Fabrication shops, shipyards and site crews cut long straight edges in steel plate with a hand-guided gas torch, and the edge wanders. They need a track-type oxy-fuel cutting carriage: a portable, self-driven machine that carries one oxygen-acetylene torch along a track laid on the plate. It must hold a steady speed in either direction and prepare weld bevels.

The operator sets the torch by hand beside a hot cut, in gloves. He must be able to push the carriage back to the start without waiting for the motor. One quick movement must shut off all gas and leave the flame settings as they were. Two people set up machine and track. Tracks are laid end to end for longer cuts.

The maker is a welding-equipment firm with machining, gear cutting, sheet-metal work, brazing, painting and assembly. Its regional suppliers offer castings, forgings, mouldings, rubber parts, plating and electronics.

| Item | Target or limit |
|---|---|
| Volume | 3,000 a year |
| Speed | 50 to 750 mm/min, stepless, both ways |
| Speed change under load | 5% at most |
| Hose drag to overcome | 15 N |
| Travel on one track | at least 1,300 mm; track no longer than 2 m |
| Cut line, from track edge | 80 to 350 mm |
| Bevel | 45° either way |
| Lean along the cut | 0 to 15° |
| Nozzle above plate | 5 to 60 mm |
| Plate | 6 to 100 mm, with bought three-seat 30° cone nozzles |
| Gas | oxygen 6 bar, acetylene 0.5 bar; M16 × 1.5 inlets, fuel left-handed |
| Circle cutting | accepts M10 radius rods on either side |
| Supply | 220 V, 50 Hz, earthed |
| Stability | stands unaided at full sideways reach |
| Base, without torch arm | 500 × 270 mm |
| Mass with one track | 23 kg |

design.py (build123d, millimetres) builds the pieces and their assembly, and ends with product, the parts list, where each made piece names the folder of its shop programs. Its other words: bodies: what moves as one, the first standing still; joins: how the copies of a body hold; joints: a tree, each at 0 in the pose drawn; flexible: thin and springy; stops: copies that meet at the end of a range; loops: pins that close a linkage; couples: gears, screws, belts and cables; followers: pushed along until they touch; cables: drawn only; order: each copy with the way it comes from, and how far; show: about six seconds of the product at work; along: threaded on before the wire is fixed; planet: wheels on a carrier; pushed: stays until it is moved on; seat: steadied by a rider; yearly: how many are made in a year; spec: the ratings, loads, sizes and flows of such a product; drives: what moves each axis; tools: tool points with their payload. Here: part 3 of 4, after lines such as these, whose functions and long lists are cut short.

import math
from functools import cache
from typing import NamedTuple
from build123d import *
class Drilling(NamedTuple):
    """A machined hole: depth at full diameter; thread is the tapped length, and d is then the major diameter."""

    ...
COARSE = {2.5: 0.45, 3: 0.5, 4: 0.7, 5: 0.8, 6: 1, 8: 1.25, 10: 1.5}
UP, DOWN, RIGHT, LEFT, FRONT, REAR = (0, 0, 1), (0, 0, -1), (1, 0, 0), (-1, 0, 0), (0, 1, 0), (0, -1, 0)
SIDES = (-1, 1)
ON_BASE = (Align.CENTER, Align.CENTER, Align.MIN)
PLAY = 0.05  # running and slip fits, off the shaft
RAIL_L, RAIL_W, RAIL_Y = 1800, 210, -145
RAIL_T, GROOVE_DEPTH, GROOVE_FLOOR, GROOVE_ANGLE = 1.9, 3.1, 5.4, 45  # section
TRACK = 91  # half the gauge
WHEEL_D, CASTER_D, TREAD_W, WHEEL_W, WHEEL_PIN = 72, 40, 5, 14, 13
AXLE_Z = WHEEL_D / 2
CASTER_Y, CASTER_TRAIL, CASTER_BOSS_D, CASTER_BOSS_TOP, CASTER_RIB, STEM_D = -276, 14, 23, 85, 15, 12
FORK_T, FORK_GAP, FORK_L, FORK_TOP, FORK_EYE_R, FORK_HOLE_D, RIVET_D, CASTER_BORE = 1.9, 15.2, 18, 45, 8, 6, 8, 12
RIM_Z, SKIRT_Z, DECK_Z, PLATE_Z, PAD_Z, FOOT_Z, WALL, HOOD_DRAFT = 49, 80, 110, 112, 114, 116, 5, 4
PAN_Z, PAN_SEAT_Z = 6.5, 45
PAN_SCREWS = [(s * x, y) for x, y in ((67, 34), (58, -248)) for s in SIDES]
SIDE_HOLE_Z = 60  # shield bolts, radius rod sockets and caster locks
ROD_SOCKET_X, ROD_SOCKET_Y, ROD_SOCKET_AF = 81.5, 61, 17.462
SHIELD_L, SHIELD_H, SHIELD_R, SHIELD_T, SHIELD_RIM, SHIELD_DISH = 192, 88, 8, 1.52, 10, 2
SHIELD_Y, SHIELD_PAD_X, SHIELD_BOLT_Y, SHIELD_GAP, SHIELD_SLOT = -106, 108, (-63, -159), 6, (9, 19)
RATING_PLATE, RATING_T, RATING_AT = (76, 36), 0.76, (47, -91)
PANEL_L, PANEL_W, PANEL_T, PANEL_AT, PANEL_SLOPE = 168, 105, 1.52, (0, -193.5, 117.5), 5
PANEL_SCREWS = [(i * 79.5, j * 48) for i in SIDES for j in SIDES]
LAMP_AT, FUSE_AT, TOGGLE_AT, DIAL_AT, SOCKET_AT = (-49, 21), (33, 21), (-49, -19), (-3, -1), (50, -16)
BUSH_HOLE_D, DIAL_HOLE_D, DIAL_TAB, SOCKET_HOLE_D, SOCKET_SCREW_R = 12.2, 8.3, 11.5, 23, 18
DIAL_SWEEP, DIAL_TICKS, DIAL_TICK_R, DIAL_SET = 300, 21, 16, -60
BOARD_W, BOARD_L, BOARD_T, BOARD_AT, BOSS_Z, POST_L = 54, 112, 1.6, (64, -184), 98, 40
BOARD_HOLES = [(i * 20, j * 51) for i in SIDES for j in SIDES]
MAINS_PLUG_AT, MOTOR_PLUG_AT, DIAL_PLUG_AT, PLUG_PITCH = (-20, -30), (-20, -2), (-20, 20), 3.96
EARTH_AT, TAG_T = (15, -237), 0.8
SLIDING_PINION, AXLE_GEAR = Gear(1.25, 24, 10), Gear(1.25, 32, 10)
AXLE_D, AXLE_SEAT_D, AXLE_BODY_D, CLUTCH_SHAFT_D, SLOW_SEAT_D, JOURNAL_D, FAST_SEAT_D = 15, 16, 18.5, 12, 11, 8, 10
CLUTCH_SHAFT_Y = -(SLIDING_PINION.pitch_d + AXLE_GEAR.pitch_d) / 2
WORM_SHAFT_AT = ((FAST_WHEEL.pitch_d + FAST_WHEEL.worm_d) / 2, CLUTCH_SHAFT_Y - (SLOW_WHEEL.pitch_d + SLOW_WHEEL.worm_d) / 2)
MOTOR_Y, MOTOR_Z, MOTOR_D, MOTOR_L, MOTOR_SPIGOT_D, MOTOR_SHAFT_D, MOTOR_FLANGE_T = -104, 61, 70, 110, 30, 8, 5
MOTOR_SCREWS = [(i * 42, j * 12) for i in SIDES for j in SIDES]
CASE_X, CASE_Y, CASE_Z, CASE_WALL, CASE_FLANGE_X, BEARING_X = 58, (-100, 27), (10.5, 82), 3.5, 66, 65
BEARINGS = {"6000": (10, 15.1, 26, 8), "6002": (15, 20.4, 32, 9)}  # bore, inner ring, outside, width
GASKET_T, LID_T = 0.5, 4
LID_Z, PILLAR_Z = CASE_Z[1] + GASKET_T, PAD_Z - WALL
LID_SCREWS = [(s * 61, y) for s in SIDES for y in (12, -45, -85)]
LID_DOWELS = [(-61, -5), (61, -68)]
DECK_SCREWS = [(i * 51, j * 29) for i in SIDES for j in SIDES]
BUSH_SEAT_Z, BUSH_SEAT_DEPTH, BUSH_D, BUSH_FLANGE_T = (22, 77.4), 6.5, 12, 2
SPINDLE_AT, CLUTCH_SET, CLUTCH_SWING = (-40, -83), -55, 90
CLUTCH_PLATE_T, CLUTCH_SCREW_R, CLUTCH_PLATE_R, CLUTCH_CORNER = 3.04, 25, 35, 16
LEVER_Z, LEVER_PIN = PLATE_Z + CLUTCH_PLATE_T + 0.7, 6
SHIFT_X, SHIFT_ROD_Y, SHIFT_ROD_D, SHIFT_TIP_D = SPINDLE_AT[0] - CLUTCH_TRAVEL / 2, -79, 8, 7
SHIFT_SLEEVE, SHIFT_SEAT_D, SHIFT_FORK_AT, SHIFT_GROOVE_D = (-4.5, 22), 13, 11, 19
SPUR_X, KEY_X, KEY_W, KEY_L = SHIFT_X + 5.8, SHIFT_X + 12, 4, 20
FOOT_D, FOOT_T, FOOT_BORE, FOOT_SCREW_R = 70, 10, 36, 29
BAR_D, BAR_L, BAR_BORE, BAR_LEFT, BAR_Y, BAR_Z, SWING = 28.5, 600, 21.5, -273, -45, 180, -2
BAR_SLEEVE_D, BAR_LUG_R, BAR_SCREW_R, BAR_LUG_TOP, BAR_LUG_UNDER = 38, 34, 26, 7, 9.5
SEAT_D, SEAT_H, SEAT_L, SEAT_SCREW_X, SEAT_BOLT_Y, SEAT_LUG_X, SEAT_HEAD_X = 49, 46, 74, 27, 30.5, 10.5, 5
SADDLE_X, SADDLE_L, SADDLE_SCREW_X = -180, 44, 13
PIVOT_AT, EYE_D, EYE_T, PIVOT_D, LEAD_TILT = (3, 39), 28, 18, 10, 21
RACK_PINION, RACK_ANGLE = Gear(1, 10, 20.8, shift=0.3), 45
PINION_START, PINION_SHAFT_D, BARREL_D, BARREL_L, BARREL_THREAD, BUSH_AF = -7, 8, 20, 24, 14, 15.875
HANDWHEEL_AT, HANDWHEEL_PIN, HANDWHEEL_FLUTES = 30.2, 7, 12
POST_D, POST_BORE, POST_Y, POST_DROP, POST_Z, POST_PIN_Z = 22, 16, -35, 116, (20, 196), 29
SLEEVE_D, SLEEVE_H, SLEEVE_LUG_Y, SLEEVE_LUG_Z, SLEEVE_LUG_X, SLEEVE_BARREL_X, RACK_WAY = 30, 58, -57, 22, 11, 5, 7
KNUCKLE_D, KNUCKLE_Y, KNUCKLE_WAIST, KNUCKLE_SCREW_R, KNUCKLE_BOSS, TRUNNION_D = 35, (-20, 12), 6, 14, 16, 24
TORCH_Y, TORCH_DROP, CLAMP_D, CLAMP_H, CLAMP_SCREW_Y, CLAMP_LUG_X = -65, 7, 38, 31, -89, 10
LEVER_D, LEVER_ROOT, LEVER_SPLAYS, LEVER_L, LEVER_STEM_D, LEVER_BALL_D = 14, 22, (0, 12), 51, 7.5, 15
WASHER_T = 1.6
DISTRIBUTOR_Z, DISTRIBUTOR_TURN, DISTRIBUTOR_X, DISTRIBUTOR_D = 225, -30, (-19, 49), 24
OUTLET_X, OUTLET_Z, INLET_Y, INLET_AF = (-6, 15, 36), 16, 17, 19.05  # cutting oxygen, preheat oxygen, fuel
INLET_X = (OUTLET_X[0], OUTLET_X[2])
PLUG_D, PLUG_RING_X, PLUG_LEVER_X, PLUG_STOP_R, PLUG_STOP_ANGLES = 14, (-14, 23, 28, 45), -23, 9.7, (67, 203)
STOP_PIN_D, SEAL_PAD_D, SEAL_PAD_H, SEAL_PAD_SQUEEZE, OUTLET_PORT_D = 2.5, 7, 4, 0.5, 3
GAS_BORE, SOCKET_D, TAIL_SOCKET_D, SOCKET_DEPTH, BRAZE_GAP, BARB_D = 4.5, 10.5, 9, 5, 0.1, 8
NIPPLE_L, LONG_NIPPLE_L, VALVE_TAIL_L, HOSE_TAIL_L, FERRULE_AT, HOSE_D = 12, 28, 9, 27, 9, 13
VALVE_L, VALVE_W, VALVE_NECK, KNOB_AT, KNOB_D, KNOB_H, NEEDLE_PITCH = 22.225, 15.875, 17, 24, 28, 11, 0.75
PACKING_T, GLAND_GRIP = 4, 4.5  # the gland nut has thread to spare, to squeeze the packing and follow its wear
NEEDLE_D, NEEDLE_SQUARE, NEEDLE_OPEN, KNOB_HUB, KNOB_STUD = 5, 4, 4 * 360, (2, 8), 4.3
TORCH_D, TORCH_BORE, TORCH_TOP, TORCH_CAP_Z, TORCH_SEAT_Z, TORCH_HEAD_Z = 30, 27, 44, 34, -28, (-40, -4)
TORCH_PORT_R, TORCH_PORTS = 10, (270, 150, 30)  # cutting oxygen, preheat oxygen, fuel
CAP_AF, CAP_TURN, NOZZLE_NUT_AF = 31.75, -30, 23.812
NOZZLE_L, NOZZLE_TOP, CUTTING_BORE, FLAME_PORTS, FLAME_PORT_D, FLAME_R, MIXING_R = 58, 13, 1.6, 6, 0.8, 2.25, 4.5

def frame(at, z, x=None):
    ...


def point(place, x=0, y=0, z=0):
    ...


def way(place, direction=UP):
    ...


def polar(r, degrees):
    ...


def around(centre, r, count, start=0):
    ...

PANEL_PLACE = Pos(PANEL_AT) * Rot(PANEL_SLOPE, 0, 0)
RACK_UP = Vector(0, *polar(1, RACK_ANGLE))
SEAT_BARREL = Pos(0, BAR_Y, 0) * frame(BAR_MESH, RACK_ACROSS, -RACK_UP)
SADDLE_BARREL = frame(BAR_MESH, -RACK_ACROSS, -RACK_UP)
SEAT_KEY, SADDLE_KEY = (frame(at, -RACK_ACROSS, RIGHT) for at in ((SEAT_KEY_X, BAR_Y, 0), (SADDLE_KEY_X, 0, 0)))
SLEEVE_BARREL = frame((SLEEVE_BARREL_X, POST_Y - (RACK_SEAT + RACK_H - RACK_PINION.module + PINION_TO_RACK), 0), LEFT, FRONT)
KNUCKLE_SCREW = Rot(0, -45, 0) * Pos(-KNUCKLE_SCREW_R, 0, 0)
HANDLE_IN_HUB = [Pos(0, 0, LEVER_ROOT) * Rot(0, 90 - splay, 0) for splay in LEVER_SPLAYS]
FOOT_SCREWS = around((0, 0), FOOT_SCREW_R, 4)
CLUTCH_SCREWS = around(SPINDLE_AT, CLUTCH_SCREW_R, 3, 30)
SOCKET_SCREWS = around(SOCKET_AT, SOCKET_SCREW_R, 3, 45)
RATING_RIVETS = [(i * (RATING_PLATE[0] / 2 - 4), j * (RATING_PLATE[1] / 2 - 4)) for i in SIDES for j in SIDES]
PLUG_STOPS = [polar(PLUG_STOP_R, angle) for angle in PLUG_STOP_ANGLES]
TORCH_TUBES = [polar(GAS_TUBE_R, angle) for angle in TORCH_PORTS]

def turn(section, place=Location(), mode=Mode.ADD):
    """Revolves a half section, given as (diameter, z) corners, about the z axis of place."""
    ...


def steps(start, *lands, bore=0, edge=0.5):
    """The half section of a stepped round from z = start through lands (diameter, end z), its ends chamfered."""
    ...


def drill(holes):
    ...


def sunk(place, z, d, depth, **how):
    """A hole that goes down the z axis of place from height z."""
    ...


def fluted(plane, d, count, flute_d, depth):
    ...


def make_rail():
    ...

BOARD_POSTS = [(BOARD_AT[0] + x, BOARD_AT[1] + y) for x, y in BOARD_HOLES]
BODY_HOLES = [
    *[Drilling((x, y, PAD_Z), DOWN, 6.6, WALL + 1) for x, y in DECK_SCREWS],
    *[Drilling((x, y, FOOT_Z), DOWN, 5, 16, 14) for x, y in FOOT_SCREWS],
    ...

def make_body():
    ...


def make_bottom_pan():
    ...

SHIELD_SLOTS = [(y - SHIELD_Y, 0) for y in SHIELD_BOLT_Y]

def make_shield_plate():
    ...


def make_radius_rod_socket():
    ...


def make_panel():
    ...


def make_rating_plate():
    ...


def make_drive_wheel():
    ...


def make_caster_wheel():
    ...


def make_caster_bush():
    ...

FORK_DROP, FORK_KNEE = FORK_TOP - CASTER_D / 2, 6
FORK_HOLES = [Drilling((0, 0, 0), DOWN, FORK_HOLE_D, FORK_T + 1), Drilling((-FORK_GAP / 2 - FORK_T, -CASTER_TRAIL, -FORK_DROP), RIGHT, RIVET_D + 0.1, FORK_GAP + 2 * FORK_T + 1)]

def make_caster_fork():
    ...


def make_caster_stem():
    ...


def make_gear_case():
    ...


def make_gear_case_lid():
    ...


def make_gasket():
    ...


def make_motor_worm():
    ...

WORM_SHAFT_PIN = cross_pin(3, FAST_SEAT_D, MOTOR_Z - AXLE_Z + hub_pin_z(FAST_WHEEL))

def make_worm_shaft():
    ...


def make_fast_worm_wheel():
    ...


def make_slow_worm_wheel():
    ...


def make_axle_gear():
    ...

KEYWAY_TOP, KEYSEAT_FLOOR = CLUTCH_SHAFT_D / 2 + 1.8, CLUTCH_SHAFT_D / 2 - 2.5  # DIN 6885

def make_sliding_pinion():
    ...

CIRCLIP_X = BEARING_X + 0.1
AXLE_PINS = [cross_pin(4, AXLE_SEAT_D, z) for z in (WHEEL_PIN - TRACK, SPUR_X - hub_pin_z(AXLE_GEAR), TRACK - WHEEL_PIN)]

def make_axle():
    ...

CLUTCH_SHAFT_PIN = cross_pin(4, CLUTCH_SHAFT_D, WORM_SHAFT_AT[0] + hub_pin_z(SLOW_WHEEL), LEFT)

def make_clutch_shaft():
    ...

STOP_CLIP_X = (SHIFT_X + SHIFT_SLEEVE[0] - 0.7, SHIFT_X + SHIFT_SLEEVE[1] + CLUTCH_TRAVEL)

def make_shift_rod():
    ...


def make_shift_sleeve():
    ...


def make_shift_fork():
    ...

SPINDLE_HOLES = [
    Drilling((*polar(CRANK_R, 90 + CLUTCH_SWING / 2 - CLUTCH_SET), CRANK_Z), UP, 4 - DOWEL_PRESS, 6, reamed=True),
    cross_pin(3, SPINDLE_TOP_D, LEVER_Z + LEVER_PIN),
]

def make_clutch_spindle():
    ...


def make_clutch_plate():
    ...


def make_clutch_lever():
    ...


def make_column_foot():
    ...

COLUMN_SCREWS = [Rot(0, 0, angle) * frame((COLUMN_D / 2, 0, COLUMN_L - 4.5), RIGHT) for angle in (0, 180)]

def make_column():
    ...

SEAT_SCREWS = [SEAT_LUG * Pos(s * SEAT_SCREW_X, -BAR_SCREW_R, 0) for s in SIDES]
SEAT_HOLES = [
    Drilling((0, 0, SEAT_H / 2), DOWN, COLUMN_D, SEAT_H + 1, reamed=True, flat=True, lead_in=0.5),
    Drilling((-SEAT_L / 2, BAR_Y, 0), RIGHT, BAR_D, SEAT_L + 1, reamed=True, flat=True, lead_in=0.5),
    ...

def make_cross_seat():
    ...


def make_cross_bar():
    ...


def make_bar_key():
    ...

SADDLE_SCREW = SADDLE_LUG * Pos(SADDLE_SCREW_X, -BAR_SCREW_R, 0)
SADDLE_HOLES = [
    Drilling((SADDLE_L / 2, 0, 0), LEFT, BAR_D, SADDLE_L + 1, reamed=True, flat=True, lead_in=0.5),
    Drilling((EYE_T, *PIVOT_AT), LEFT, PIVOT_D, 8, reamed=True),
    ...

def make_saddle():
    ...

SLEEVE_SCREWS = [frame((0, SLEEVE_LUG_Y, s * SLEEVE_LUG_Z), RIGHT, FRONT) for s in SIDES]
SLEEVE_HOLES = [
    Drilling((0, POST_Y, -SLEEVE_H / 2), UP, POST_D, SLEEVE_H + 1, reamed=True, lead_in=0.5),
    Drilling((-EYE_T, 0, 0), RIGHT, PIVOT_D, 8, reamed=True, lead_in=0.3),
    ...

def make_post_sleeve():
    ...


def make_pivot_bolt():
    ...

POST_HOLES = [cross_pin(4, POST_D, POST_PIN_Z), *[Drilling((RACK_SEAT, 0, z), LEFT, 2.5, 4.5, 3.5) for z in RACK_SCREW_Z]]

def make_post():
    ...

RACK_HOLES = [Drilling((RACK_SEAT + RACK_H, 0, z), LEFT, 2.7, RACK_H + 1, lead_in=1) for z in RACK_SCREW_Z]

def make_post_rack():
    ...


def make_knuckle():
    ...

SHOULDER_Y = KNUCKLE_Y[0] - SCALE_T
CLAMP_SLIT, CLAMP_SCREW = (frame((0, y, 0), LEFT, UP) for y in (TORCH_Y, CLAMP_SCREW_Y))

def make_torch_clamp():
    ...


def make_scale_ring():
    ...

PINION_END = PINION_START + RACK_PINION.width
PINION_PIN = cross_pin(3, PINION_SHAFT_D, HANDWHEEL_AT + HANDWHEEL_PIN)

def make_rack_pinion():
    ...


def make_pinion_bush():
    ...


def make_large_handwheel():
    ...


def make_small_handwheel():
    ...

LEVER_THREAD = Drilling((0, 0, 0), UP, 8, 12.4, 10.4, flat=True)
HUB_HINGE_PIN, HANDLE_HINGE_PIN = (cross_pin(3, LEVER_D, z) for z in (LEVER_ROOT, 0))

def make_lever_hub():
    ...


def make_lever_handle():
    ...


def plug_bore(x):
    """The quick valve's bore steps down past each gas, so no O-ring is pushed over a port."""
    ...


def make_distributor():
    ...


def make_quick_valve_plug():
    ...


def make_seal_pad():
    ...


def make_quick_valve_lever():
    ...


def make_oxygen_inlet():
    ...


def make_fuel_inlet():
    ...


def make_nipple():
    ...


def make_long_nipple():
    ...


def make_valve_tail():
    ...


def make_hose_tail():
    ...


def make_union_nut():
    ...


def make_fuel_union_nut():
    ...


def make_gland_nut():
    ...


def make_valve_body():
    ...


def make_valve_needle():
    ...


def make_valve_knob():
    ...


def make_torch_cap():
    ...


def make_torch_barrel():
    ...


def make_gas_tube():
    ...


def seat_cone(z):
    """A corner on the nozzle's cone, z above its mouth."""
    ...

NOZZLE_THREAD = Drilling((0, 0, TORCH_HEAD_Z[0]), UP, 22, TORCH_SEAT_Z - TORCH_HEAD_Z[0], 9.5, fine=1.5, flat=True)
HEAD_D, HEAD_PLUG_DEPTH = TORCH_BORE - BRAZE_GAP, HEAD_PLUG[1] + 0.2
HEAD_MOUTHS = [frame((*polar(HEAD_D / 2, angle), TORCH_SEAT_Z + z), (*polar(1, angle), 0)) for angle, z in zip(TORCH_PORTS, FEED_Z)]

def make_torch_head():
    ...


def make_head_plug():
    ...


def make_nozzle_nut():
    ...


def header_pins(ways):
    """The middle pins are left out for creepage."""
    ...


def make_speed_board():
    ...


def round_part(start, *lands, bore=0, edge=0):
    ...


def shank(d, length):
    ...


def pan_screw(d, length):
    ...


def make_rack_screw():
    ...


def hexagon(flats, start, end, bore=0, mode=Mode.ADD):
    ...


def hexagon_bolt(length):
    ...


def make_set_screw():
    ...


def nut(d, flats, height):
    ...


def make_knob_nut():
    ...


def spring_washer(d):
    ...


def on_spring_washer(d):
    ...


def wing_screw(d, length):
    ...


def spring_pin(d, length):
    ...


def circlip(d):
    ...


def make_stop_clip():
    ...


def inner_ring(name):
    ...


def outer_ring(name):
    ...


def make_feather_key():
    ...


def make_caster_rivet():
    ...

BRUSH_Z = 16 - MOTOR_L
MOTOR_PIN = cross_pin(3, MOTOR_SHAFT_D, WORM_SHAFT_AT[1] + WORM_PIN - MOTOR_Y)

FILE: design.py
def make_motor():
    with BuildPart() as motor:
        turn(steps(-MOTOR_L, (MOTOR_D - 6, 26 - MOTOR_L), (MOTOR_D, 0), (MOTOR_SPIGOT_D - PLAY, 4), edge=1))
        with BuildSketch():
            RectangleRounded(98, 38, 6)
            with Locations(*MOTOR_SCREWS):
                Circle(2.75, mode=Mode.SUBTRACT)
        extrude(amount=-MOTOR_FLANGE_T)
        with Locations(Pos(0, 0, BRUSH_Z) * Rot(0, 0, -45)):  # brush caps
            Cylinder(7.5, MOTOR_D + 8, rotation=(0, 90, 0))
        turn(steps(4 - MOTOR_L, (MOTOR_SHAFT_D + 0.1, 10 - MOTOR_L), (39, -12), (MOTOR_SHAFT_D + 0.1, 4), edge=0), mode=Mode.SUBTRACT)
    return motor.part


def make_armature():
    with BuildPart() as rotor:
        turn(steps(4.5 - MOTOR_L, (MOTOR_SHAFT_D, 10.1 - MOTOR_L), (22, 24 - MOTOR_L), (38, -20), (14, -12.1), (MOTOR_SHAFT_D, 38)))
        drill([MOTOR_PIN])
    return rotor.part


TOGGLE_PIVOT, TOGGLE_TAGS_Z = 7.8, -28
TOGGLE_TAGS = [[(x, y) for y in (-9.5, 0, 9.5)] for x in (-9, 0, 9)]


def make_toggle_case():
    with BuildPart() as case:
        with Locations((0, 0, -20)):
            Box(27, 29, 19, align=ON_BASE)
        with Locations(*[(x, y, TOGGLE_TAGS_Z) for pole in TOGGLE_TAGS for x, y in pole]):
            Box(4.8, 0.8, 8, align=ON_BASE)
    return case.part


def make_toggle_bush():
    with BuildPart() as bush:
        turn([(0, -1), (17, -1), (17, 0), (12, 0), (12, 11.2), (10.4, 12), (8.7, 12), (8.7, 3.4), (0, 3.4)])
    return bush.part


def make_toggle_lever():
    with BuildPart() as lever:
        Sphere(4.3)
        Cone(2, 2.9, 18, align=ON_BASE)
        with Locations((0, 0, 18)):
            Sphere(3)
    return lever.part


def make_potentiometer():
    with BuildPart() as body:
        turn(steps(-10, (24, 0), (8, 8)))
        with Locations((DIAL_TAB, 0, 0)):
            Box(0.8, 2.4, 2.8)
        with Locations(*[(x, 15, -5) for x in (-7.5, 0, 7.5)]):
            Box(3, 14, 0.6)
        Cylinder(3.05, 8, align=ON_BASE, mode=Mode.SUBTRACT)
    return body.part


def make_speed_knob():
    with BuildPart() as knob:
        turn([(0, 0), (29, 0), (29, 2), (20, 6), (0, 6)])
        extrude(fluted(Plane.XY, 20, 8, 6, 0.8), 23)
        with Locations((12.5, 0, 2)):
            Box(4, 1.2, 3.2, align=ON_BASE)
        turn(steps(0, (15, 6), (6, 18), edge=0), mode=Mode.SUBTRACT)
    return knob.part


FUSE_DEPTH, LAMP_DEPTH, SOCKET_BACK = 24, 30, 12
SOCKET_PINS = around((0, 0), 5.5, 3, 90)


def make_fuse_holder():
    with BuildPart() as holder:
        turn(steps(-FUSE_DEPTH, (10, -10), (12, PANEL_T), (15, PANEL_T + 3)))
        turn(steps(-20, (5.4, 0), (9, 6), edge=0), mode=Mode.SUBTRACT)
    return holder.part


def make_lamp_lens():
    with BuildPart() as lens:
        Cylinder(5.5, 7, align=ON_BASE)
        fillet(lens.edges().sort_by(Axis.Z)[-1], 3)
    return lens.part


def make_power_socket():
    with BuildPart() as socket:
        turn(steps(-SOCKET_BACK, (22, 0), (43, 2), (25, 12)))
        with PolarLocations(SOCKET_SCREW_R, 3, 45):
            Cylinder(1.7, 6, mode=Mode.SUBTRACT)
        turn(steps(2, (20, 12), edge=0), mode=Mode.SUBTRACT)
        with Locations(*SOCKET_PINS):
            Cylinder(1.25, 9, align=ON_BASE)
    return socket.part


def make_power_plug():
    with BuildPart() as plug:
        extrude(fluted(Plane.XY.offset(4), 30, 18, 3, 0.5), 13)
        turn(steps(4, (25, 12), edge=0), mode=Mode.SUBTRACT)
        turn(steps(2.2, (19.8, 13), (23, 42)))
        with Locations(*SOCKET_PINS):
            Cylinder(1.25, 10, align=ON_BASE, mode=Mode.SUBTRACT)
    return plug.part


CORD_D, CORD_GRIP_TOP, MAINS_PLUG_D, MAINS_PLUG_L = 8, 62, 39.5, 62


def make_cord_grip():
    with BuildPart() as grip:
        turn([(CORD_D, 42), (23, 42), (22, 53), (13, 56), (12, CORD_GRIP_TOP), (CORD_D, CORD_GRIP_TOP)])
        for s in SIDES:  # the saddle that two screws draw onto the cord
            with Locations((0, s * 10.5, 49)):
                Box(9, 10, 8)
            add(frame((-4.5, s * 12.5, 49), LEFT) * pan_screw(3, 8))
    return grip.part


def make_mains_plug():
    with BuildPart() as plug:  # CEE 7/7
        turn([(0, 0), (36.8, 0), (36.8, 17.5), (MAINS_PLUG_D, 17.5), (MAINS_PLUG_D, 21.5), (20, 38), (13, 39), (11, MAINS_PLUG_L), (0, MAINS_PLUG_L)])
        with GridLocations(19, 0, 2, 1):
            Cylinder(2.4, 19, align=(Align.CENTER, Align.CENTER, Align.MAX))
    return plug.part


def make_board_post():
    with BuildPart() as post:
        hexagon(5.5, 0, POST_L)
        turn([*shank(3, 6), (3, 0), (0, 0)])
        turn(steps(POST_L - 8, (3, POST_L), edge=0), mode=Mode.SUBTRACT)
    return post.part


BOARD_PLUG_H = 14


@cache
def board_header(ways):
    with BuildPart() as header:
        Box(8, ways * PLUG_PITCH, 3, align=ON_BASE)
        with Locations((3.3, 0, 0)):  # the lock wall keys the plug
            Box(1.4, (ways - 1) * PLUG_PITCH, 9, align=ON_BASE)
        with Locations(*[(0, y, -3.5) for y in header_pins(ways)]):
            Box(1.1, 1.1, 13.5, align=ON_BASE)
    return header.part


@cache
def board_plug(ways):
    with BuildPart() as plug:
        with Locations((-0.7, 0, 3)):
            Box(6.6, ways * PLUG_PITCH, BOARD_PLUG_H - 3, align=ON_BASE)
        add(board_header(ways), mode=Mode.SUBTRACT)
    return plug.part


@cache
def plug_seal(bore):
    with BuildPart() as ring:
        Torus(bore / 2 - 0.75, 0.75)
    return ring.part


def make_ferrule():
    with BuildPart() as ferrule:
        turn([(BARB_D, FERRULE_AT), (13.3, FERRULE_AT), (14.5, FERRULE_AT + 0.6), (14.5, HOSE_TAIL_L - 2), (16, HOSE_TAIL_L), (BARB_D, HOSE_TAIL_L)])
    return ferrule.part


FLAME_PORT = frame((FLAME_R, 0, -NOZZLE_L), (MIXING_R - FLAME_R, 0, NOZZLE_L + 3))


def make_nozzle():
    grooves = [corner for low, high in ((2.5, 5.5), (8, 10.5)) for corner in (seat_cone(low), (7, low), (7, high), seat_cone(high))]
    with BuildPart() as nozzle:  # jets of preheat oxygen cross the lower groove, and draw its fuel into six separate flame ports
        turn([(0, -NOZZLE_L), (7.5, -NOZZLE_L), (15, 22 - NOZZLE_L), (15, -4.5), (18.5, -4.5), (18.5, -0.5), seat_cone(-0.5), *grooves, seat_cone(NOZZLE_TOP), (0, NOZZLE_TOP)])
        drill([Drilling((0, 0, NOZZLE_TOP), DOWN, d, depth) for d, depth in ((3.5, 45), (CUTTING_BORE, NOZZLE_TOP + NOZZLE_L + 1))])
        for k in range(FLAME_PORTS):
            turned = Rot(0, 0, 360 * k / FLAME_PORTS)
            drill([sunk(turned * FLAME_PORT, NOZZLE_L + 3, FLAME_PORT_D, NOZZLE_L + 4), sunk(turned * Pos(MIXING_R, 0, 0), 8.5, 0.6, 3.5)])
    return nozzle.part


def make_inlet_cap():
    with BuildPart() as cap:
        turn([(16, 9), (18.5, 9), (18, 20.5), (16, 21.5), (0, 21.5), (0, 20), (16, 20)])
    return cap.part


def earth_tag(d):
    with BuildPart() as tag:
        turn(steps(0, (d + 4, TAG_T), bore=d + 0.3, edge=0))
        with Locations((6, 0, TAG_T / 2)):
            Box(6, 3.5, TAG_T)
        with Locations((12, 0, 2)):
            Cylinder(1.9, 9, rotation=(0, 90, 0))
    return tag.part


# Where the links stand

CARRIAGE = Pos(0, 0, RAIL_T)
PANEL = CARRIAGE * PANEL_PLACE
FLIP = Rot(180, 0, 0)
AXLE = CARRIAGE * frame((0, 0, AXLE_Z), RIGHT, FRONT) * Rot(0, 0, 180 / AXLE_GEAR.teeth)
CLUTCH_SHAFT = CARRIAGE * frame((0, CLUTCH_SHAFT_Y, AXLE_Z), RIGHT, UP)
SLOW_WHEEL_PLACE = CLUTCH_SHAFT * Pos(0, 0, WORM_SHAFT_AT[0]) * Rot(0, 0, 90)
WORM_SHAFT = CARRIAGE * Pos(*WORM_SHAFT_AT, AXLE_Z) * Rot(0, 0, 90)
MOTOR = CARRIAGE * frame((0, MOTOR_Y, MOTOR_Z), FRONT, RIGHT)
SHIFT_ROD = CARRIAGE * frame((0, SHIFT_ROD_Y, AXLE_Z), RIGHT, FRONT)
SPINDLE = CARRIAGE * Pos(SPINDLE_AT) * Rot(0, 0, CLUTCH_SET)
CASTERS = [CARRIAGE * Pos(s * TRACK, CASTER_Y, FORK_TOP) for s in SIDES]
SHIELD = CARRIAGE * frame((-SHIELD_PAD_X, SHIELD_Y, SIDE_HOLE_Z), RIGHT, FRONT)
SHIELD_STEP = SHIELD_GAP + SHIELD_T
BOARD = CARRIAGE * Pos(*BOARD_AT, BOSS_Z - POST_L - BOARD_T)
SOCKET = PANEL * Pos(*SOCKET_AT, PANEL_T)
CORD_END = frame((165, -830, MAINS_PLUG_D / 2), FRONT, RIGHT)
EARTH = CARRIAGE * Pos(*EARTH_AT, BOSS_Z) * FLIP
PANEL_EARTH = PANEL * Pos(SOCKET_SCREWS[1]) * frame((0, 0, 0), DOWN, LEFT)
SOCKET_NUTS = [PANEL * Pos(x, y, -TAG_T * (k == 1)) * FLIP for k, (x, y) in enumerate(SOCKET_SCREWS)]
SEAT = CARRIAGE * Pos(0, 0, BAR_Z) * Rot(0, 0, SWING)
BAR = SEAT * Pos(0, BAR_Y, 0)
SADDLE = BAR * Pos(SADDLE_X, 0, 0)
SLEEVE = SADDLE * Pos(0, *PIVOT_AT) * Rot(-LEAD_TILT, 0, 0)
KNUCKLE = SLEEVE * Pos(0, POST_Y, -POST_DROP)
POST = KNUCKLE * Rot(0, 0, -90)
TORCH = KNUCKLE * Pos(0, TORCH_Y, -TORCH_DROP)
NOZZLE = TORCH * Pos(0, 0, TORCH_SEAT_Z)
MM_PER_DEGREE, RUN_PER_DEGREE = math.pi * RACK_PINION.pitch_d / 360, -math.pi * WHEEL_D / 360
BARRELS = [SEAT * SEAT_BARREL, SADDLE * SADDLE_BARREL, SLEEVE * SLEEVE_BARREL]
PINIONS = [BARRELS[0], BARRELS[1] * Rot(0, 0, SADDLE_X / MM_PER_DEGREE), BARRELS[2]]
LEVERS = [
    SEAT * frame((-SEAT_LUG_X - WASHER_T, SEAT_BOLT_Y, 0), LEFT, (0, *polar(1, 54))),
    SLEEVE * frame((EYE_T + WASHER_T, 0, 0), RIGHT, (0, *polar(1, LEAD_TILT))),
]
HANDLES = [hub * handle for hub, handle in zip(LEVERS, HANDLE_IN_HUB)]
BAR_KEYS = [SEAT * SEAT_KEY, SADDLE * SADDLE_KEY]
DISTRIBUTOR = CARRIAGE * Pos(0, 0, DISTRIBUTOR_Z) * Rot(0, 0, DISTRIBUTOR_TURN)
PLUG = DISTRIBUTOR * frame((0, 0, 0), RIGHT, FRONT)
INLETS = [DISTRIBUTOR * frame((x, INLET_Y, 0), FRONT, UP) for x in INLET_X]
OUTLETS = [DISTRIBUTOR * Pos(x, 0, OUTLET_Z) for x in OUTLET_X]
VALVE_Z = NIPPLE_L + VALVE_TAIL_L + VALVE_L / 2
VALVES = [place * frame((0, 0, VALVE_Z), toward, UP) for place, toward in zip(OUTLETS, (REAR, FRONT, REAR))]
VALVE_TOPS = [place * Pos(0, 0, VALVE_Z + VALVE_L / 2) for place in OUTLETS]
TORCH_INLETS = [TORCH * Pos(*polar(TORCH_PORT_R, angle), TORCH_TOP) for angle in TORCH_PORTS]
VALVE_UNIONS = [place * Pos(0, 0, NIPPLE_L) for place in OUTLETS]
HOSE_UNIONS = [place * Pos(0, 0, length) for place, length in zip(VALVE_TOPS + TORCH_INLETS, [NIPPLE_L] * 3 + [LONG_NIPPLE_L] + [NIPPLE_L] * 2)]
UNIONS = VALVE_UNIONS + HOSE_UNIONS  # every third carries fuel
ENDS = (FLIP, Location())


def in_hole(hole):
    """The middle of a cross hole."""
    return frame((0, 0, hole.at[2]), hole.along)


if __name__ == "__main__":
    shield_plate, drive_wheel, caster_fork, caster_stem, caster_wheel = make_shield_plate(), make_drive_wheel(), make_caster_fork(), make_caster_stem(), make_caster_wheel()
    rack_pinion, pinion_bush, large_handwheel, lever_handle = make_rack_pinion(), make_pinion_bush(), make_large_handwheel(), make_lever_handle()
    short_nipple, union_nut, valve_tail, hose_tail, rod_socket = make_nipple(), make_union_nut(), make_valve_tail(), make_hose_tail(), make_radius_rod_socket()
    valve_body, valve_needle, gland_nut, valve_knob, gas_tube = make_valve_body(), make_valve_needle(), make_gland_nut(), make_valve_knob(), make_gas_tube()
    washer_m8, washer_m6 = round_part(0, (16, WASHER_T), bore=8.4), round_part(0, (12, WASHER_T), bore=6.4)
    worm_bush = round_part(-6, (BUSH_D, 0), (16, BUSH_FLANGE_T), bore=JOURNAL_D, edge=0.3)
    ferrule, fuel_nut, lever_hub, bar_key, head_plug = make_ferrule(), make_fuel_union_nut(), make_lever_hub(), make_bar_key(), make_head_plug()
    assembly = Compound(children=[
        Pos(0, RAIL_Y, 0) * make_rail(),  # Rail-1
        CARRIAGE * make_body(),  # Body-1
        CARRIAGE * make_bottom_pan(),  # Bottom pan-1
        *[CARRIAGE * Pos(x, y, PAN_SEAT_Z) * FLIP * pan_screw(4, 12) for x, y in PAN_SCREWS],  # Pan screw
        *[CARRIAGE * frame((s * ROD_SOCKET_X, ROD_SOCKET_Y, SIDE_HOLE_Z), (s, 0, 0), FRONT) * rod_socket for s in SIDES],  # Radius rod socket
        *[SHIELD * Pos(0, 0, -k * SHIELD_STEP - SHIELD_DISH) * shield_plate for k in (1, 2)],  # Heat shield plate
        *[SHIELD * Pos(x, y, -k * SHIELD_STEP) * round_part(-SHIELD_GAP, (16, 0), bore=8.4) for k in (0, 1) for x, y in SHIELD_SLOTS],  # Shield spacer
        *[SHIELD * Pos(x, y, -2 * SHIELD_STEP) * FLIP * washer_m8 for x, y in SHIELD_SLOTS],  # Shield washer
        *[SHIELD * Pos(x, y, -2 * SHIELD_STEP - WASHER_T) * FLIP * hexagon_bolt(25) for x, y in SHIELD_SLOTS],  # Shield bolt
        CARRIAGE * Pos(*RATING_AT, PLATE_Z) * make_rating_plate(),  # Rating plate-1
        *[CARRIAGE * Pos(*RATING_AT, PLATE_Z + RATING_T) * Pos(at) * round_part(-4, (2, 0), (3.6, 1.3), edge=0.4) for at in RATING_RIVETS],  # Plate rivet
        CARRIAGE * make_gear_case(),  # Gear case-1

        CARRIAGE * Pos(0, 0, CASE_Z[1]) * make_gasket(),  # Gasket-1
        CARRIAGE * make_gear_case_lid(),  # Gear case lid-1
        *[CARRIAGE * Pos(x, y, LID_Z - 7.5) * round_part(0, (4, 12), edge=0.4) for x, y in LID_DOWELS],  # Lid dowel
        *[CARRIAGE * Pos(x, y, LID_Z + LID_T) * spring_washer(4) for x, y in LID_SCREWS],  # Lid spring washer
        *[CARRIAGE * Pos(x, y, LID_Z + LID_T) * on_spring_washer(4) * pan_screw(4, 12) for x, y in LID_SCREWS],  # Lid screw
        *[CARRIAGE * Pos(x, y, PAD_Z) * spring_washer(6) for x, y in DECK_SCREWS],  # Deck spring washer
        *[CARRIAGE * Pos(x, y, PAD_Z) * on_spring_washer(6) * pan_screw(6, 16) for x, y in DECK_SCREWS],  # Deck screw
        MOTOR * make_motor(),  # Motor-1
        MOTOR * make_armature(),  # Motor armature-1
        *[MOTOR * Pos(x, y, -MOTOR_FLANGE_T) * FLIP * spring_washer(5) for x, y in MOTOR_SCREWS],  # Motor spring washer
        *[MOTOR * Pos(x, y, -MOTOR_FLANGE_T) * FLIP * on_spring_washer(5) * pan_screw(5, 12) for x, y in MOTOR_SCREWS],  # Motor screw
        MOTOR * Pos(0, 0, WORM_SHAFT_AT[1] - MOTOR_Y) * make_motor_worm(),  # Motor worm-1
        MOTOR * in_hole(MOTOR_PIN) * spring_pin(3, 12),  # Worm pin-1
        *[CARRIAGE * Pos(*WORM_SHAFT_AT, z) * side * worm_bush for z, side in zip(BUSH_SEAT_Z, reversed(ENDS))],  # Worm shaft bush
        WORM_SHAFT * make_worm_shaft(),  # Worm shaft-1
        WORM_SHAFT * Pos(0, 0, MOTOR_Z - AXLE_Z) * make_fast_worm_wheel(),  # Fast worm wheel-1
        WORM_SHAFT * in_hole(WORM_SHAFT_PIN) * spring_pin(3, 20),  # Worm wheel pin-1
        CLUTCH_SHAFT * make_clutch_shaft(),  # Clutch shaft-1
        SLOW_WHEEL_PLACE * make_slow_worm_wheel(),  # Slow worm wheel-1
        CLUTCH_SHAFT * frame((KEYSEAT_FLOOR, 0, KEY_X), RIGHT, UP) * make_feather_key(),  # Feather key-1
        CLUTCH_SHAFT * Pos(0, 0, SPUR_X) * FLIP * make_sliding_pinion(),  # Sliding pinion-1
        *[CLUTCH_SHAFT * end * Pos(0, 0, BEARING_X) * FLIP * inner_ring("6000") for end in ENDS],  # Shaft bearing inner
        *[CLUTCH_SHAFT * end * Pos(0, 0, BEARING_X) * FLIP * outer_ring("6000") for end in ENDS],  # Shaft bearing outer
        *[CLUTCH_SHAFT * end * Pos(0, 0, CIRCLIP_X) * circlip(BEARINGS["6000"][0]) for end in ENDS],  # Shaft circlip
        AXLE * make_axle(),  # Axle-1
        AXLE * Pos(0, 0, SPUR_X) * FLIP * make_axle_gear(),  # Axle gear-1
        *[AXLE * end * Pos(0, 0, BEARING_X) * FLIP * inner_ring("6002") for end in ENDS],  # Axle bearing inner
        *[AXLE * end * Pos(0, 0, BEARING_X) * FLIP * outer_ring("6002") for end in ENDS],  # Axle bearing outer
        *[AXLE * end * Pos(0, 0, CIRCLIP_X) * circlip(AXLE_D) for end in ENDS],  # Axle circlip
        *[AXLE * end * Pos(0, 0, TRACK) * drive_wheel for end in ENDS],  # Drive wheel
        *[place * spring_pin(4, 24) for place in [*[AXLE * in_hole(hole) for hole in AXLE_PINS], CLUTCH_SHAFT * in_hole(CLUTCH_SHAFT_PIN)]],  # Hub pin
        SHIFT_ROD * make_shift_rod(),  # Shift rod-1
        *[SHIFT_ROD * Pos(0, 0, x) * Rot(0, 0, -90) * make_stop_clip() for x in STOP_CLIP_X],  # Stop clip
        SHIFT_ROD * Pos(0, 0, SHIFT_X) * make_shift_sleeve(),  # Shift sleeve-1
        SHIFT_ROD * Pos(0, 0, SHIFT_X + SHIFT_FORK_AT) * make_shift_fork(),  # Shift fork-1
        SPINDLE * make_clutch_spindle(),  # Clutch spindle-1
        SPINDLE * Pos(SPINDLE_HOLES[0].at) * Pos(0, 0, -5) * round_part(0, (4, 10), edge=0.4),  # Crank pin-1
        CARRIAGE * Pos(*SPINDLE_AT, PLATE_Z) * make_clutch_plate(),  # Clutch plate-1
        *[CARRIAGE * Pos(x, y, PLATE_Z + CLUTCH_PLATE_T) * pan_screw(4, 12) for x, y in CLUTCH_SCREWS],  # Clutch plate screw
        CARRIAGE * Pos(*SPINDLE_AT, PLATE_Z + CLUTCH_PLATE_T) * round_part(0, (16, 0.5), bore=8.4),  # Wave washer-1
        SPINDLE * Pos(0, 0, LEVER_Z) * make_clutch_lever(),  # Clutch lever-1
        SPINDLE * in_hole(SPINDLE_HOLES[1]) * spring_pin(3, 16),  # Clutch lever pin-1
        *[place * caster_fork for place in CASTERS],  # Caster fork
        *[place * caster_stem for place in CASTERS],  # Caster stem
        *[place * frame((0, -CASTER_TRAIL, -FORK_DROP), RIGHT) * caster_wheel for place in CASTERS],  # Caster wheel
        *[place * frame((0, -CASTER_TRAIL, -FORK_DROP), RIGHT) * make_caster_bush() for place in CASTERS],  # Caster bush
        *[place * frame(FORK_HOLES[1].at, LEFT) * make_caster_rivet() for place in CASTERS],  # Caster rivet
        *[place * frame((0, -4.5 - 16, SIDE_HOLE_Z - FORK_TOP), REAR, UP) * wing_screw(6, 16) for place in CASTERS],  # Caster wing screw
        PANEL * make_panel(),  # Panel-1
        *[PANEL * Pos(x, y, PANEL_T) * pan_screw(3, 8) for x, y in PANEL_SCREWS],  # Panel screw
        PANEL * Pos(TOGGLE_AT) * make_toggle_case(),  # Toggle switch case-1
        PANEL * Pos(TOGGLE_AT) * make_toggle_bush(),  # Toggle switch bush-1
        PANEL * Pos(*TOGGLE_AT, TOGGLE_PIVOT) * make_toggle_lever(),  # Toggle switch lever-1
        PANEL * Pos(DIAL_AT) * make_potentiometer(),  # Potentiometer-1
        PANEL * Pos(DIAL_AT) * round_part(0, (6, 20), edge=0.4),  # Potentiometer shaft-1
        PANEL * Pos(*DIAL_AT, PANEL_T) * nut(8, 11, 2.5),  # Potentiometer nut-1
        PANEL * Pos(*DIAL_AT, PANEL_T + 1) * Rot(0, 0, DIAL_SET) * make_speed_knob(),  # Speed knob-1
        PANEL * Pos(LAMP_AT) * round_part(-LAMP_DEPTH, (12, PANEL_T), (14, PANEL_T + 2), edge=0.4),  # Pilot lamp-1
        PANEL * Pos(*LAMP_AT, PANEL_T + 2) * make_lamp_lens(),  # Pilot lamp lens-1
        PANEL * Pos(FUSE_AT) * make_fuse_holder(),  # Fuse holder-1
        PANEL * Pos(FUSE_AT) * round_part(-20, (5.2, 0), (9, PANEL_T + 3), (14, PANEL_T + 12), edge=1),  # Fuse and cap-1
        *[PANEL * Pos(*at, z) * nut(12, 15, 2.5) for at, z in ((TOGGLE_AT, PANEL_T), (LAMP_AT, -2.5), (FUSE_AT, -2.5))],  # Panel nut
        SOCKET * make_power_socket(),  # Power socket-1
        *[PANEL * Pos(x, y, PANEL_T + 2) * pan_screw(3, 8) for x, y in SOCKET_SCREWS],  # Socket screw
        PANEL_EARTH * earth_tag(3),  # Panel earth tag-1
        *[place * spring_washer(3) for place in SOCKET_NUTS],  # Socket spring washer
        *[place * on_spring_washer(3) * nut(3, 5.5, 2.4) for place in SOCKET_NUTS],  # Socket nut
        SOCKET * make_power_plug(),  # Power plug-1
        SOCKET * make_cord_grip(),  # Cord grip-1
        CORD_END * make_mains_plug(),  # Mains plug-1
        *[CARRIAGE * Pos(x, y, BOSS_Z) * FLIP * make_board_post() for x, y in BOARD_POSTS],  # Board post
        BOARD * make_speed_board(),  # Speed board-1
        *[BOARD * Pos(at) * FLIP * pan_screw(3, 8) for at in BOARD_HOLES],  # Board screw
        BOARD * Pos(*MAINS_PLUG_AT, BOARD_T) * board_header(5),  # Mains header-1
        BOARD * Pos(*MAINS_PLUG_AT, BOARD_T) * board_plug(5),  # Mains lead plug-1
        BOARD * Pos(*MOTOR_PLUG_AT, BOARD_T) * board_header(4),  # Output header-1
        BOARD * Pos(*MOTOR_PLUG_AT, BOARD_T) * board_plug(4),  # Output lead plug-1
        BOARD * Pos(*DIAL_PLUG_AT, BOARD_T) * board_header(3),  # Dial header-1
        BOARD * Pos(*DIAL_PLUG_AT, BOARD_T) * board_plug(3),  # Dial lead plug-1
        EARTH * earth_tag(4),  # Earth tag-1
        EARTH * Pos(0, 0, TAG_T) * spring_washer(4),  # Earth spring washer-1
        EARTH * Pos(0, 0, TAG_T) * on_spring_washer(4) * pan_screw(4, 8),  # Earth screw-1
        CARRIAGE * Pos(0, 0, FOOT_Z) * make_column_foot(),  # Column foot-1
        *[CARRIAGE * Pos(x, y, FOOT_Z + FOOT_T) * pan_screw(5, 20) for x, y in FOOT_SCREWS],  # Foot screw
        CARRIAGE * Pos(0, 0, FOOT_Z) * make_column(),  # Column-1
        SEAT * make_cross_seat(),  # Cross seat-1
        SEAT * frame((SEAT_HEAD_X, SEAT_BOLT_Y, 0), RIGHT, UP) * hexagon_bolt(25),  # Seat bolt-1
        *[place * FLIP * washer_m8 for place in LEVERS],  # Lever washer
        LEVERS[0] * lever_hub,  # Seat lever hub-1
        LEVERS[1] * lever_hub,  # Tilt lever hub-1
        *[place * lever_handle for place in HANDLES],  # Lever handle
        *[place * in_hole(HANDLE_HINGE_PIN) * spring_pin(3, LEVER_D) for place in HANDLES],  # Lever pin
        BAR * frame((0, 0, 0), RIGHT, RACK_UP) * make_cross_bar(),  # Cross bar-1
        SADDLE * make_saddle(),  # Saddle-1
        *[place * bar_key for place in BAR_KEYS],  # Bar key
        *[place * Pos(0, 0, BAR_LUG_TOP) * washer_m6 for place in [SEAT * SEAT_SCREWS[0], SEAT * SEAT_SCREWS[1], SADDLE * SADDLE_SCREW]],  # Bar washer
        *[place * Pos(0, 0, BAR_LUG_TOP + WASHER_T) * wing_screw(6, 20) for place in [SEAT * SEAT_SCREWS[0], SEAT * SEAT_SCREWS[1], SADDLE * SADDLE_SCREW]],  # Bar wing screw
        *[place * rack_pinion for place in PINIONS],  # Rack pinion
        *[place * pinion_bush for place in BARRELS],  # Pinion bush
        *[place * Pos(0, 0, HANDWHEEL_AT) * large_handwheel for place in PINIONS[:2]],  # Large handwheel
        PINIONS[2] * Pos(0, 0, HANDWHEEL_AT) * make_small_handwheel(),  # Small handwheel-1
        *[place * in_hole(PINION_PIN) * spring_pin(3, 12) for place in PINIONS],  # Handwheel pin
        SLEEVE * make_post_sleeve(),  # Post sleeve-1
        SLEEVE * frame((-EYE_T, 0, 0), RIGHT) * make_pivot_bolt(),  # Pivot bolt-1
        *[SLEEVE * place * Pos(0, 0, SLEEVE_LUG_X) * wing_screw(5, 25) for place in SLEEVE_SCREWS],  # Sleeve wing screw
        POST * make_post(),  # Post-1
        POST * make_post_rack(),  # Post rack-1
        *[POST * frame(hole.at, RIGHT) * make_rack_screw() for hole in RACK_HOLES],  # Rack screw
        KNUCKLE * make_knuckle(),  # Knuckle-1
        POST * in_hole(POST_HOLES[0]) * spring_pin(4, 20),  # Post pin-1
        KNUCKLE * KNUCKLE_SCREW * Pos(0, 0, KNUCKLE_BOSS) * Rot(0, 0, 90) * wing_screw(6, 30),  # Bevel wing screw-1
        KNUCKLE * make_torch_clamp(),  # Torch clamp-1
        KNUCKLE * frame((0, SHOULDER_Y, 0), FRONT, UP) * make_scale_ring(),  # Bevel scale ring-1
        KNUCKLE * CLAMP_SCREW * Pos(0, 0, CLAMP_LUG_X) * wing_screw(6, 20),  # Torch wing screw-1
        TORCH * make_torch_head(),  # Torch head-1
        *[TORCH * place * Pos(0, 0, -HEAD_PLUG_DEPTH) * head_plug for place in HEAD_MOUTHS],  # Head plug
        *[TORCH * Pos(at) * gas_tube for at in TORCH_TUBES],  # Gas tube
        TORCH * make_torch_barrel(),  # Torch barrel-1
        TORCH * Rot(0, 0, CAP_TURN) * make_torch_cap(),  # Torch cap-1
        NOZZLE * make_nozzle(),  # Nozzle-1
        NOZZLE * make_nozzle_nut(),  # Nozzle nut-1
        DISTRIBUTOR * make_distributor(),  # Distributor-1
        *[CARRIAGE * Pos(0, 0, FOOT_Z) * place * Pos(0, 0, -0.15) * make_set_screw() for place in COLUMN_SCREWS],  # Distributor screw
        INLETS[0] * make_oxygen_inlet(),  # Oxygen inlet-1
        INLETS[1] * make_fuel_inlet(),  # Fuel inlet-1
        INLETS[0] * make_inlet_cap(),  # Oxygen inlet cap-1
        INLETS[1] * make_inlet_cap(),  # Fuel inlet cap-1
        PLUG * make_quick_valve_plug(),  # Quick valve plug-1
        PLUG * Pos(0, 0, PLUG_RING_X[0]) * plug_seal(PLUG_D),  # Plug O-ring-1
        *[PLUG * Pos(0, 0, x) * plug_seal(plug_bore(x)) for x in PLUG_RING_X[1:3]],  # Land O-ring
        PLUG * Pos(0, 0, PLUG_RING_X[3]) * plug_seal(plug_bore(PLUG_RING_X[3])),  # End O-ring-1
        *[PLUG * frame(((PLUG_D - plug_bore(x)) / 2, 0, x), LEFT, UP) * make_seal_pad() for x in OUTLET_X],  # Plug seal pad
        PLUG * Pos(0, 0, DISTRIBUTOR_X[1] + 0.1) * circlip(plug_bore(DISTRIBUTOR_X[1])),  # Plug circlip-1
        PLUG * frame((0, 0, PLUG_LEVER_X), LEFT) * make_quick_valve_lever(),  # Quick valve lever-1
        *[PLUG * Pos(x, y, DISTRIBUTOR_X[0] - 5) * round_part(0, (STOP_PIN_D, 12), edge=0.3) for x, y in PLUG_STOPS],  # Valve stop pin
        *[place * short_nipple for place in [*OUTLETS[:2], *VALVE_TOPS[:2], TORCH_INLETS[1]]],  # Nipple
        *[places[2] * short_nipple for places in (OUTLETS, VALVE_TOPS, TORCH_INLETS)],  # Fuel nipple
        TORCH_INLETS[0] * make_long_nipple(),  # Long nipple-1
        *[place * union_nut for k, place in enumerate(UNIONS, 1) if k % 3],  # Union nut
        *[place * fuel_nut for place in UNIONS[2::3]],  # Fuel union nut
        *[place * valve_tail for place in VALVE_UNIONS],  # Valve tail
        *[place * hose_tail for place in HOSE_UNIONS],  # Hose tail
        *[place * ferrule for place in HOSE_UNIONS],  # Hose ferrule
        *[place * valve_body for place in VALVES],  # Valve body
        *[place * valve_needle for place in VALVES],  # Valve needle
        *[place * Pos(0, 0, VALVE_NECK) * round_part(0, (10.8, PACKING_T), bore=NEEDLE_D - PLAY) for place in VALVES],  # Valve packing
        *[place * gland_nut for place in VALVES],  # Gland nut
        *[place * Pos(0, 0, KNOB_AT) * valve_knob for place in VALVES[:2]],  # Oxygen knob
        VALVES[2] * Pos(0, 0, KNOB_AT) * valve_knob,  # Fuel knob-1
        *[place * Pos(0, 0, KNOB_AT + KNOB_HUB[1]) * make_knob_nut() for place in VALVES],  # Knob nut
    ])


def copies(name, *numbers):
    """Copies 1 to n of a piece, or the numbers listed."""
    return [f"{name}-{k}" for k in (range(1, numbers[0] + 1) if len(numbers) == 1 else numbers)]


def made(folder, material, finish, *threads):
    return {"folder": folder, "material": material, "finish": finish, **({"threads": list(threads)} if threads else {})}


def bought(name, material, finish, grams, *threads):
    return {"bought": name, "material": material, "finish": finish, "grams": grams, **({"threads": list(threads)} if threads else {})}


def thread(d, pitch, start, end, male=True):
    return {"male": male, "d": d, "pitch": pitch, "from": [0, 0, start], "to": [0, 0, end]}


def tapped(holes):
    return [{"male": False, "d": h.d, "pitch": h.pitch, "from": h.at, "to": tuple(Vector(h.at) + Vector(h.along) * h.thread)} for h in holes if h.thread]


def wing(d, length, grams):
    return bought(f"wing screw M{d} x {length}, DIN 316, zinc steel", "malleable iron and steel 4.6", "zinc steel", grams, thread(d, COARSE[d], -length, 0))


def pin(d, length):
    return bought(f"slotted spring pin ISO 8752 {d} x {length}, heavy duty", "spring steel", "blackened steel", round(0.004 * d * d * length, 1))


def joint(name, kind, on, moves, place, axis=UP, **more):
    return {"name": name, "type": kind, "on": on, "moves": moves, "at": point(place), "axis": way(place, axis), **more}


def put(names, place=None, direction=UP, travel=40, **more):
    step = {"put": [names] if isinstance(names, str) else names, **more}
    return {**step, "from": way(place, direction), "travel": travel} if place else step


def group(name, *steps):
    return {"group": name, "steps": list(steps)}


def hose(number, finish, *loop):
    start, end = HOSE_UNIONS[number], HOSE_UNIONS[number + 3]
    ends = [["carriage", point(start, z=HOSE_TAIL_L), way(start)], ["torch", point(end, z=HOSE_TAIL_L), way(end, DOWN)]]
    return cable(HOSE_D, finish, ends[0], *loop, ends[1], last_on_torch=2)


def cable(d, finish, first, *rest, last_on_torch=0):
    """A smooth run from one end through free points to the other."""
    stops = [Vector(first[1]), *map(Vector, rest[:-1]), Vector(rest[-1][1])]
    headings = [((b - a).normalized() * (c - b).length + (c - b).normalized() * (b - a).length).normalized() for a, b, c in zip(stops, stops[1:], stops[2:])]
    bodies = ["carriage"] * (len(headings) - last_on_torch) + ["torch"] * last_on_torch
    return {"d": d, "finish": finish, "through": [first, *[[body, at, tuple(heading)] for body, at, heading in zip(bodies, rest, headings)], rest[-1]]}


def lead(place, x, y, z, direction):
    return ["carriage", point(place, x, y, z), way(place, direction)]


def gas_flows(k, bar):
    """From the inlet through both valves to the hose, and from the hose through the torch."""
    gas, needle = {"of": "acetylene" if GASES[k] == "fuel" else "oxygen", "bar": bar}, f"{GASES[k]} valve"
    return [
        *[gas | {"in": point(INLETS[k // 2], z=15), "out": point(HOSE_UNIONS[k], z=HOSE_TAIL_L - 2), "open": {needle: NEEDLE_OPEN}, "shut": shut}
          for shut in ({needle: 0}, {needle: NEEDLE_OPEN, "quick valve": -90})],
        gas | {"in": point(HOSE_UNIONS[k + 3], z=HOSE_TAIL_L - 2), "out": point(NOZZLE * FLAME_PORT, z=2) if k else point(NOZZLE, z=2 - NOZZLE_L)}]


def valve_steps(k):
    place = VALVES[k - 1]
    return group(
        f"valve {k}", put(f"Valve tail-{k}"), put(UNION_NUTS[k - 1], CARRIAGE), put(f"Valve body-{k}", CARRIAGE), put(NIPPLES[k + 2], CARRIAGE),
        *[put(name, place) for name in (f"Valve needle-{k}", f"Valve packing-{k}", f"Gland nut-{k}", KNOBS[k - 1], f"Knob nut-{k}")])


def hose_end_steps(k):
    place = HOSE_UNIONS[k - 1]
    return [group(f"hose end {k}", put(f"Hose tail-{k}"), put(UNION_NUTS[k + 2], place), put(f"Hose ferrule-{k}", place)), put(f"@hose end {k}", place, travel=60)]


def lever_steps(k, hub):
    return [put(f"Lever washer-{k}", LEVERS[k - 1]), put(hub, LEVERS[k - 1]), put(f"Lever handle-{k}", HANDLES[k - 1]), put(f"Lever pin-{k}", HANDLES[k - 1], FRONT, 20)]


def pinion_steps(k):
    place = PINIONS[k - 1]
    return [group(f"handwheel {k}", put(f"Rack pinion-{k}"), put(f"Pinion bush-{k}", place), put(HANDWHEELS[k - 1], place), put(f"Handwheel pin-{k}", place, FRONT)), put(f"@handwheel {k}", place, travel=60)]


def caster_steps(k):
    return [
        group(
            f"caster {k}", put(f"Caster fork-{k}"), put(f"Caster stem-{k}", CARRIAGE),
            group(f"bushed wheel {k}", put(f"Caster wheel-{k}"), put(f"Caster bush-{k}", CARRIAGE, LEFT)), put(f"@bushed wheel {k}", CARRIAGE, DOWN), put(f"Caster rivet-{k}", CARRIAGE, LEFT)),
        put(f"@caster {k}", CARRIAGE, DOWN, 80), put(f"Caster wing screw-{k}", CARRIAGE, REAR)]


def bearing_steps(name):
    return [step for k, side in ((1, LEFT), (2, RIGHT)) for step in (put([f"{name} bearing inner-{k}", f"{name} bearing outer-{k}"], CARRIAGE, side, 50), put(f"{name} circlip-{k}", CARRIAGE, side, 50))]


DIE_CAST, BRASS, FREE_STEEL, SHAFT_STEEL, WORM_STEEL, SHEET_STEEL = "aluminium A380", "brass C360", "free-cutting steel 11SMnPb30", "steel C45", "case-hardening steel 16MnCr5", "steel DC01"
CREAM = "#cfcbb0 paint"
MOTOR_NAME = "brushed DC motor 110 V, 30 W, 4200 rpm, 0.068 N m, flange, with suppression capacitors"
TOGGLE_NAME = "toggle switch M12, on-off-on, 3PDT, 10 A 250 V"
DIAL_NAME = "rotary potentiometer 24 mm, 47k linear, knurled shaft 6 x 20, M8"
LAMP_NAME = "neon pilot lamp M12 with metal bezel and resistor, 230 V AC, 0.3 W"
FUSE_NAME = "panel fuse holder 5 x 20 with fuse T 1 A, 250 V"
CONNECTOR_NAME = "circular mains connector, 3 pins, 250 V 10 A, flanged socket with screwed plug"
KNOBS, HANDWHEELS = ["Oxygen knob-1", "Oxygen knob-2", "Fuel knob-1"], ["Large handwheel-1", "Large handwheel-2", "Small handwheel-1"]
NIPPLES = ["Nipple-1", "Nipple-2", "Fuel nipple-1", "Nipple-3", "Nipple-4", "Fuel nipple-2", "Long nipple-1", "Nipple-5", "Fuel nipple-3"]  # on distributor, valves and torch
UNION_NUTS = [name for k in (1, 2, 3) for name in (*copies("Union nut", 2 * k - 1, 2 * k), f"Fuel union nut-{k}")]
PLUG_RINGS = ["Plug O-ring-1", *copies("Land O-ring", 2), "End O-ring-1"]
GASES = ["cutting oxygen", "preheat oxygen", "fuel"]
TOGGLE, DIAL, LAMP, FUSE = (PANEL * Pos(at) for at in (TOGGLE_AT, DIAL_AT, LAMP_AT, FUSE_AT))
MAINS_PLUG, MOTOR_PLUG, DIAL_PLUG = (BOARD * Pos(*at, BOARD_T + BOARD_PLUG_H) for at in (MAINS_PLUG_AT, MOTOR_PLUG_AT, DIAL_PLUG_AT))

product = {
    "name": "Track-type oxy-fuel cutting carriage",
    "yearly": 3000,
    "pieces": {
        "Rail": made("rail", SHEET_STEEL, "#23262e paint"),
        "Body": made("body", DIE_CAST, CREAM, *tapped(BODY_HOLES)),
        "Bottom pan": made("bottom_pan", "cast iron", CREAM),
        "Radius rod socket": made("radius_rod_socket", FREE_STEEL, "zinc steel", thread(14, 1, -7, -1.5)),
        "Heat shield plate": made("shield_plate", SHEET_STEEL, "zinc steel"),
        "Rating plate": made("rating_plate", "aluminium 5052-H32", "aluminium"),
        "Panel": made("panel", "aluminium 5052-H32", "aluminium"),
        "Speed board": made("speed_board", "FR4", "green plastic"),
        "Gear case": made("gear_case", DIE_CAST, "aluminium"),
        "Gear case lid": made("gear_case_lid", DIE_CAST, "aluminium"),
        "Gasket": made("gasket", "rubber NBR", "black rubber"),
        "Motor worm": made("motor_worm", WORM_STEEL, "steel"),
        "Worm shaft": made("worm_shaft", WORM_STEEL, "steel"),
        "Fast worm wheel": made("fast_worm_wheel", "phosphor bronze", "bronze"),
        "Slow worm wheel": made("slow_worm_wheel", "phosphor bronze", "bronze"),
        "Clutch shaft": made("clutch_shaft", SHAFT_STEEL, "steel"),
        "Sliding pinion": made("sliding_pinion", SHAFT_STEEL, "steel"),
        "Axle": made("axle", SHAFT_STEEL, "steel"),
        "Axle gear": made("axle_gear", SHAFT_STEEL, "steel"),
        "Drive wheel": made("drive_wheel", SHAFT_STEEL, "zinc steel"),  # its knurled tread is drawn plain
        "Shift rod": made("shift_rod", FREE_STEEL, "steel"),
        "Shift sleeve": made("shift_sleeve", BRASS, "brass"),
        "Shift fork": made("shift_fork", SHEET_STEEL, "steel"),
        "Clutch spindle": made("clutch_spindle", FREE_STEEL, "steel"),
        "Clutch plate": made("clutch_plate", SHEET_STEEL, "zinc steel"),
        "Clutch lever": made("clutch_lever", DIE_CAST, "aluminium"),
        "Caster fork": made("caster_fork", SHEET_STEEL, "zinc steel"),
        "Caster stem": made("caster_stem", "mild steel S235", "zinc steel"),
        "Caster wheel": made("caster_wheel", FREE_STEEL, "blackened steel"),
        "Caster bush": made("caster_bush", BRASS, "brass"),
        "Column foot": made("column_foot", SHAFT_STEEL, "#8e1c2e paint"),
        "Column": made("column", SHAFT_STEEL, "zinc steel"),
        "Cross seat": made("cross_seat", "aluminium 6061-T6", "aluminium", *tapped(SEAT_HOLES)),
        "Cross bar": made("cross_bar", SHAFT_STEEL, "chrome"),
        "Bar key": made("bar_key", BRASS, "brass"),
        "Saddle": made("saddle", DIE_CAST, "aluminium", *tapped(SADDLE_HOLES)),
        "Post sleeve": made("post_sleeve", DIE_CAST, "aluminium", *tapped(SLEEVE_HOLES)),
        "Pivot bolt": made("pivot_bolt", FREE_STEEL, "zinc steel", thread(8, 1.25, 2 * EYE_T + 1, 2 * EYE_T + 10)),
        "Seat lever hub": made("lever_hub", FREE_STEEL, "zinc steel", *tapped([LEVER_THREAD])),
        "Tilt lever hub": made("lever_hub", FREE_STEEL, "zinc steel", *tapped([LEVER_THREAD])),
        "Lever handle": made("lever_handle", FREE_STEEL, "zinc steel"),
        "Rack pinion": made("rack_pinion", SHAFT_STEEL, "steel"),
        "Pinion bush": made("pinion_bush", BRASS, "brass", thread(BARREL_THREAD, 1, PINION_END + 0.2, BARREL_L - 2)),
        "Large handwheel": made("large_handwheel", DIE_CAST, "aluminium"),
        "Small handwheel": made("small_handwheel", DIE_CAST, "aluminium"),
        "Post": made("post", SHAFT_STEEL, "chrome"),
        "Post rack": made("post_rack", BRASS, "brass"),
        "Knuckle": made("knuckle", DIE_CAST, "aluminium"),
        "Torch clamp": made("torch_clamp", DIE_CAST, "aluminium"),
        "Bevel scale ring": made("scale_ring", "aluminium 6061-T6", "aluminium"),
        "Torch head": made("torch_head", BRASS, "brass", *tapped([NOZZLE_THREAD])),
        "Head plug": made("head_plug", BRASS, "brass"),
        "Gas tube": made("gas_tube", BRASS, "brass"),  # acetylene wants brass of under 65% copper
        "Torch barrel": made("torch_barrel", BRASS, "brass"),
        "Torch cap": made("torch_cap", BRASS, "brass"),
        "Nozzle nut": made("nozzle_nut", BRASS, "brass", thread(22, 1.5, -12.5, -4.5)),
        "Distributor": made("distributor", "brass CW617N", "brass"),
        "Oxygen inlet": made("oxygen_inlet", BRASS, "brass", thread(16, 1.5, 8.5, 20)),
        "Fuel inlet": made("fuel_inlet", BRASS, "brass", thread(16, 1.5, 8.5, 20)),  # cut left-handed, listed without a hand
        "Quick valve plug": made("quick_valve_plug", "stainless steel 303", "stainless steel"),
        "Plug seal pad": made("seal_pad", "rubber EPDM", "black rubber"),  # bears the acetone that acetylene carries
        "Quick valve lever": made("quick_valve_lever", "stainless steel 303", "stainless steel"),
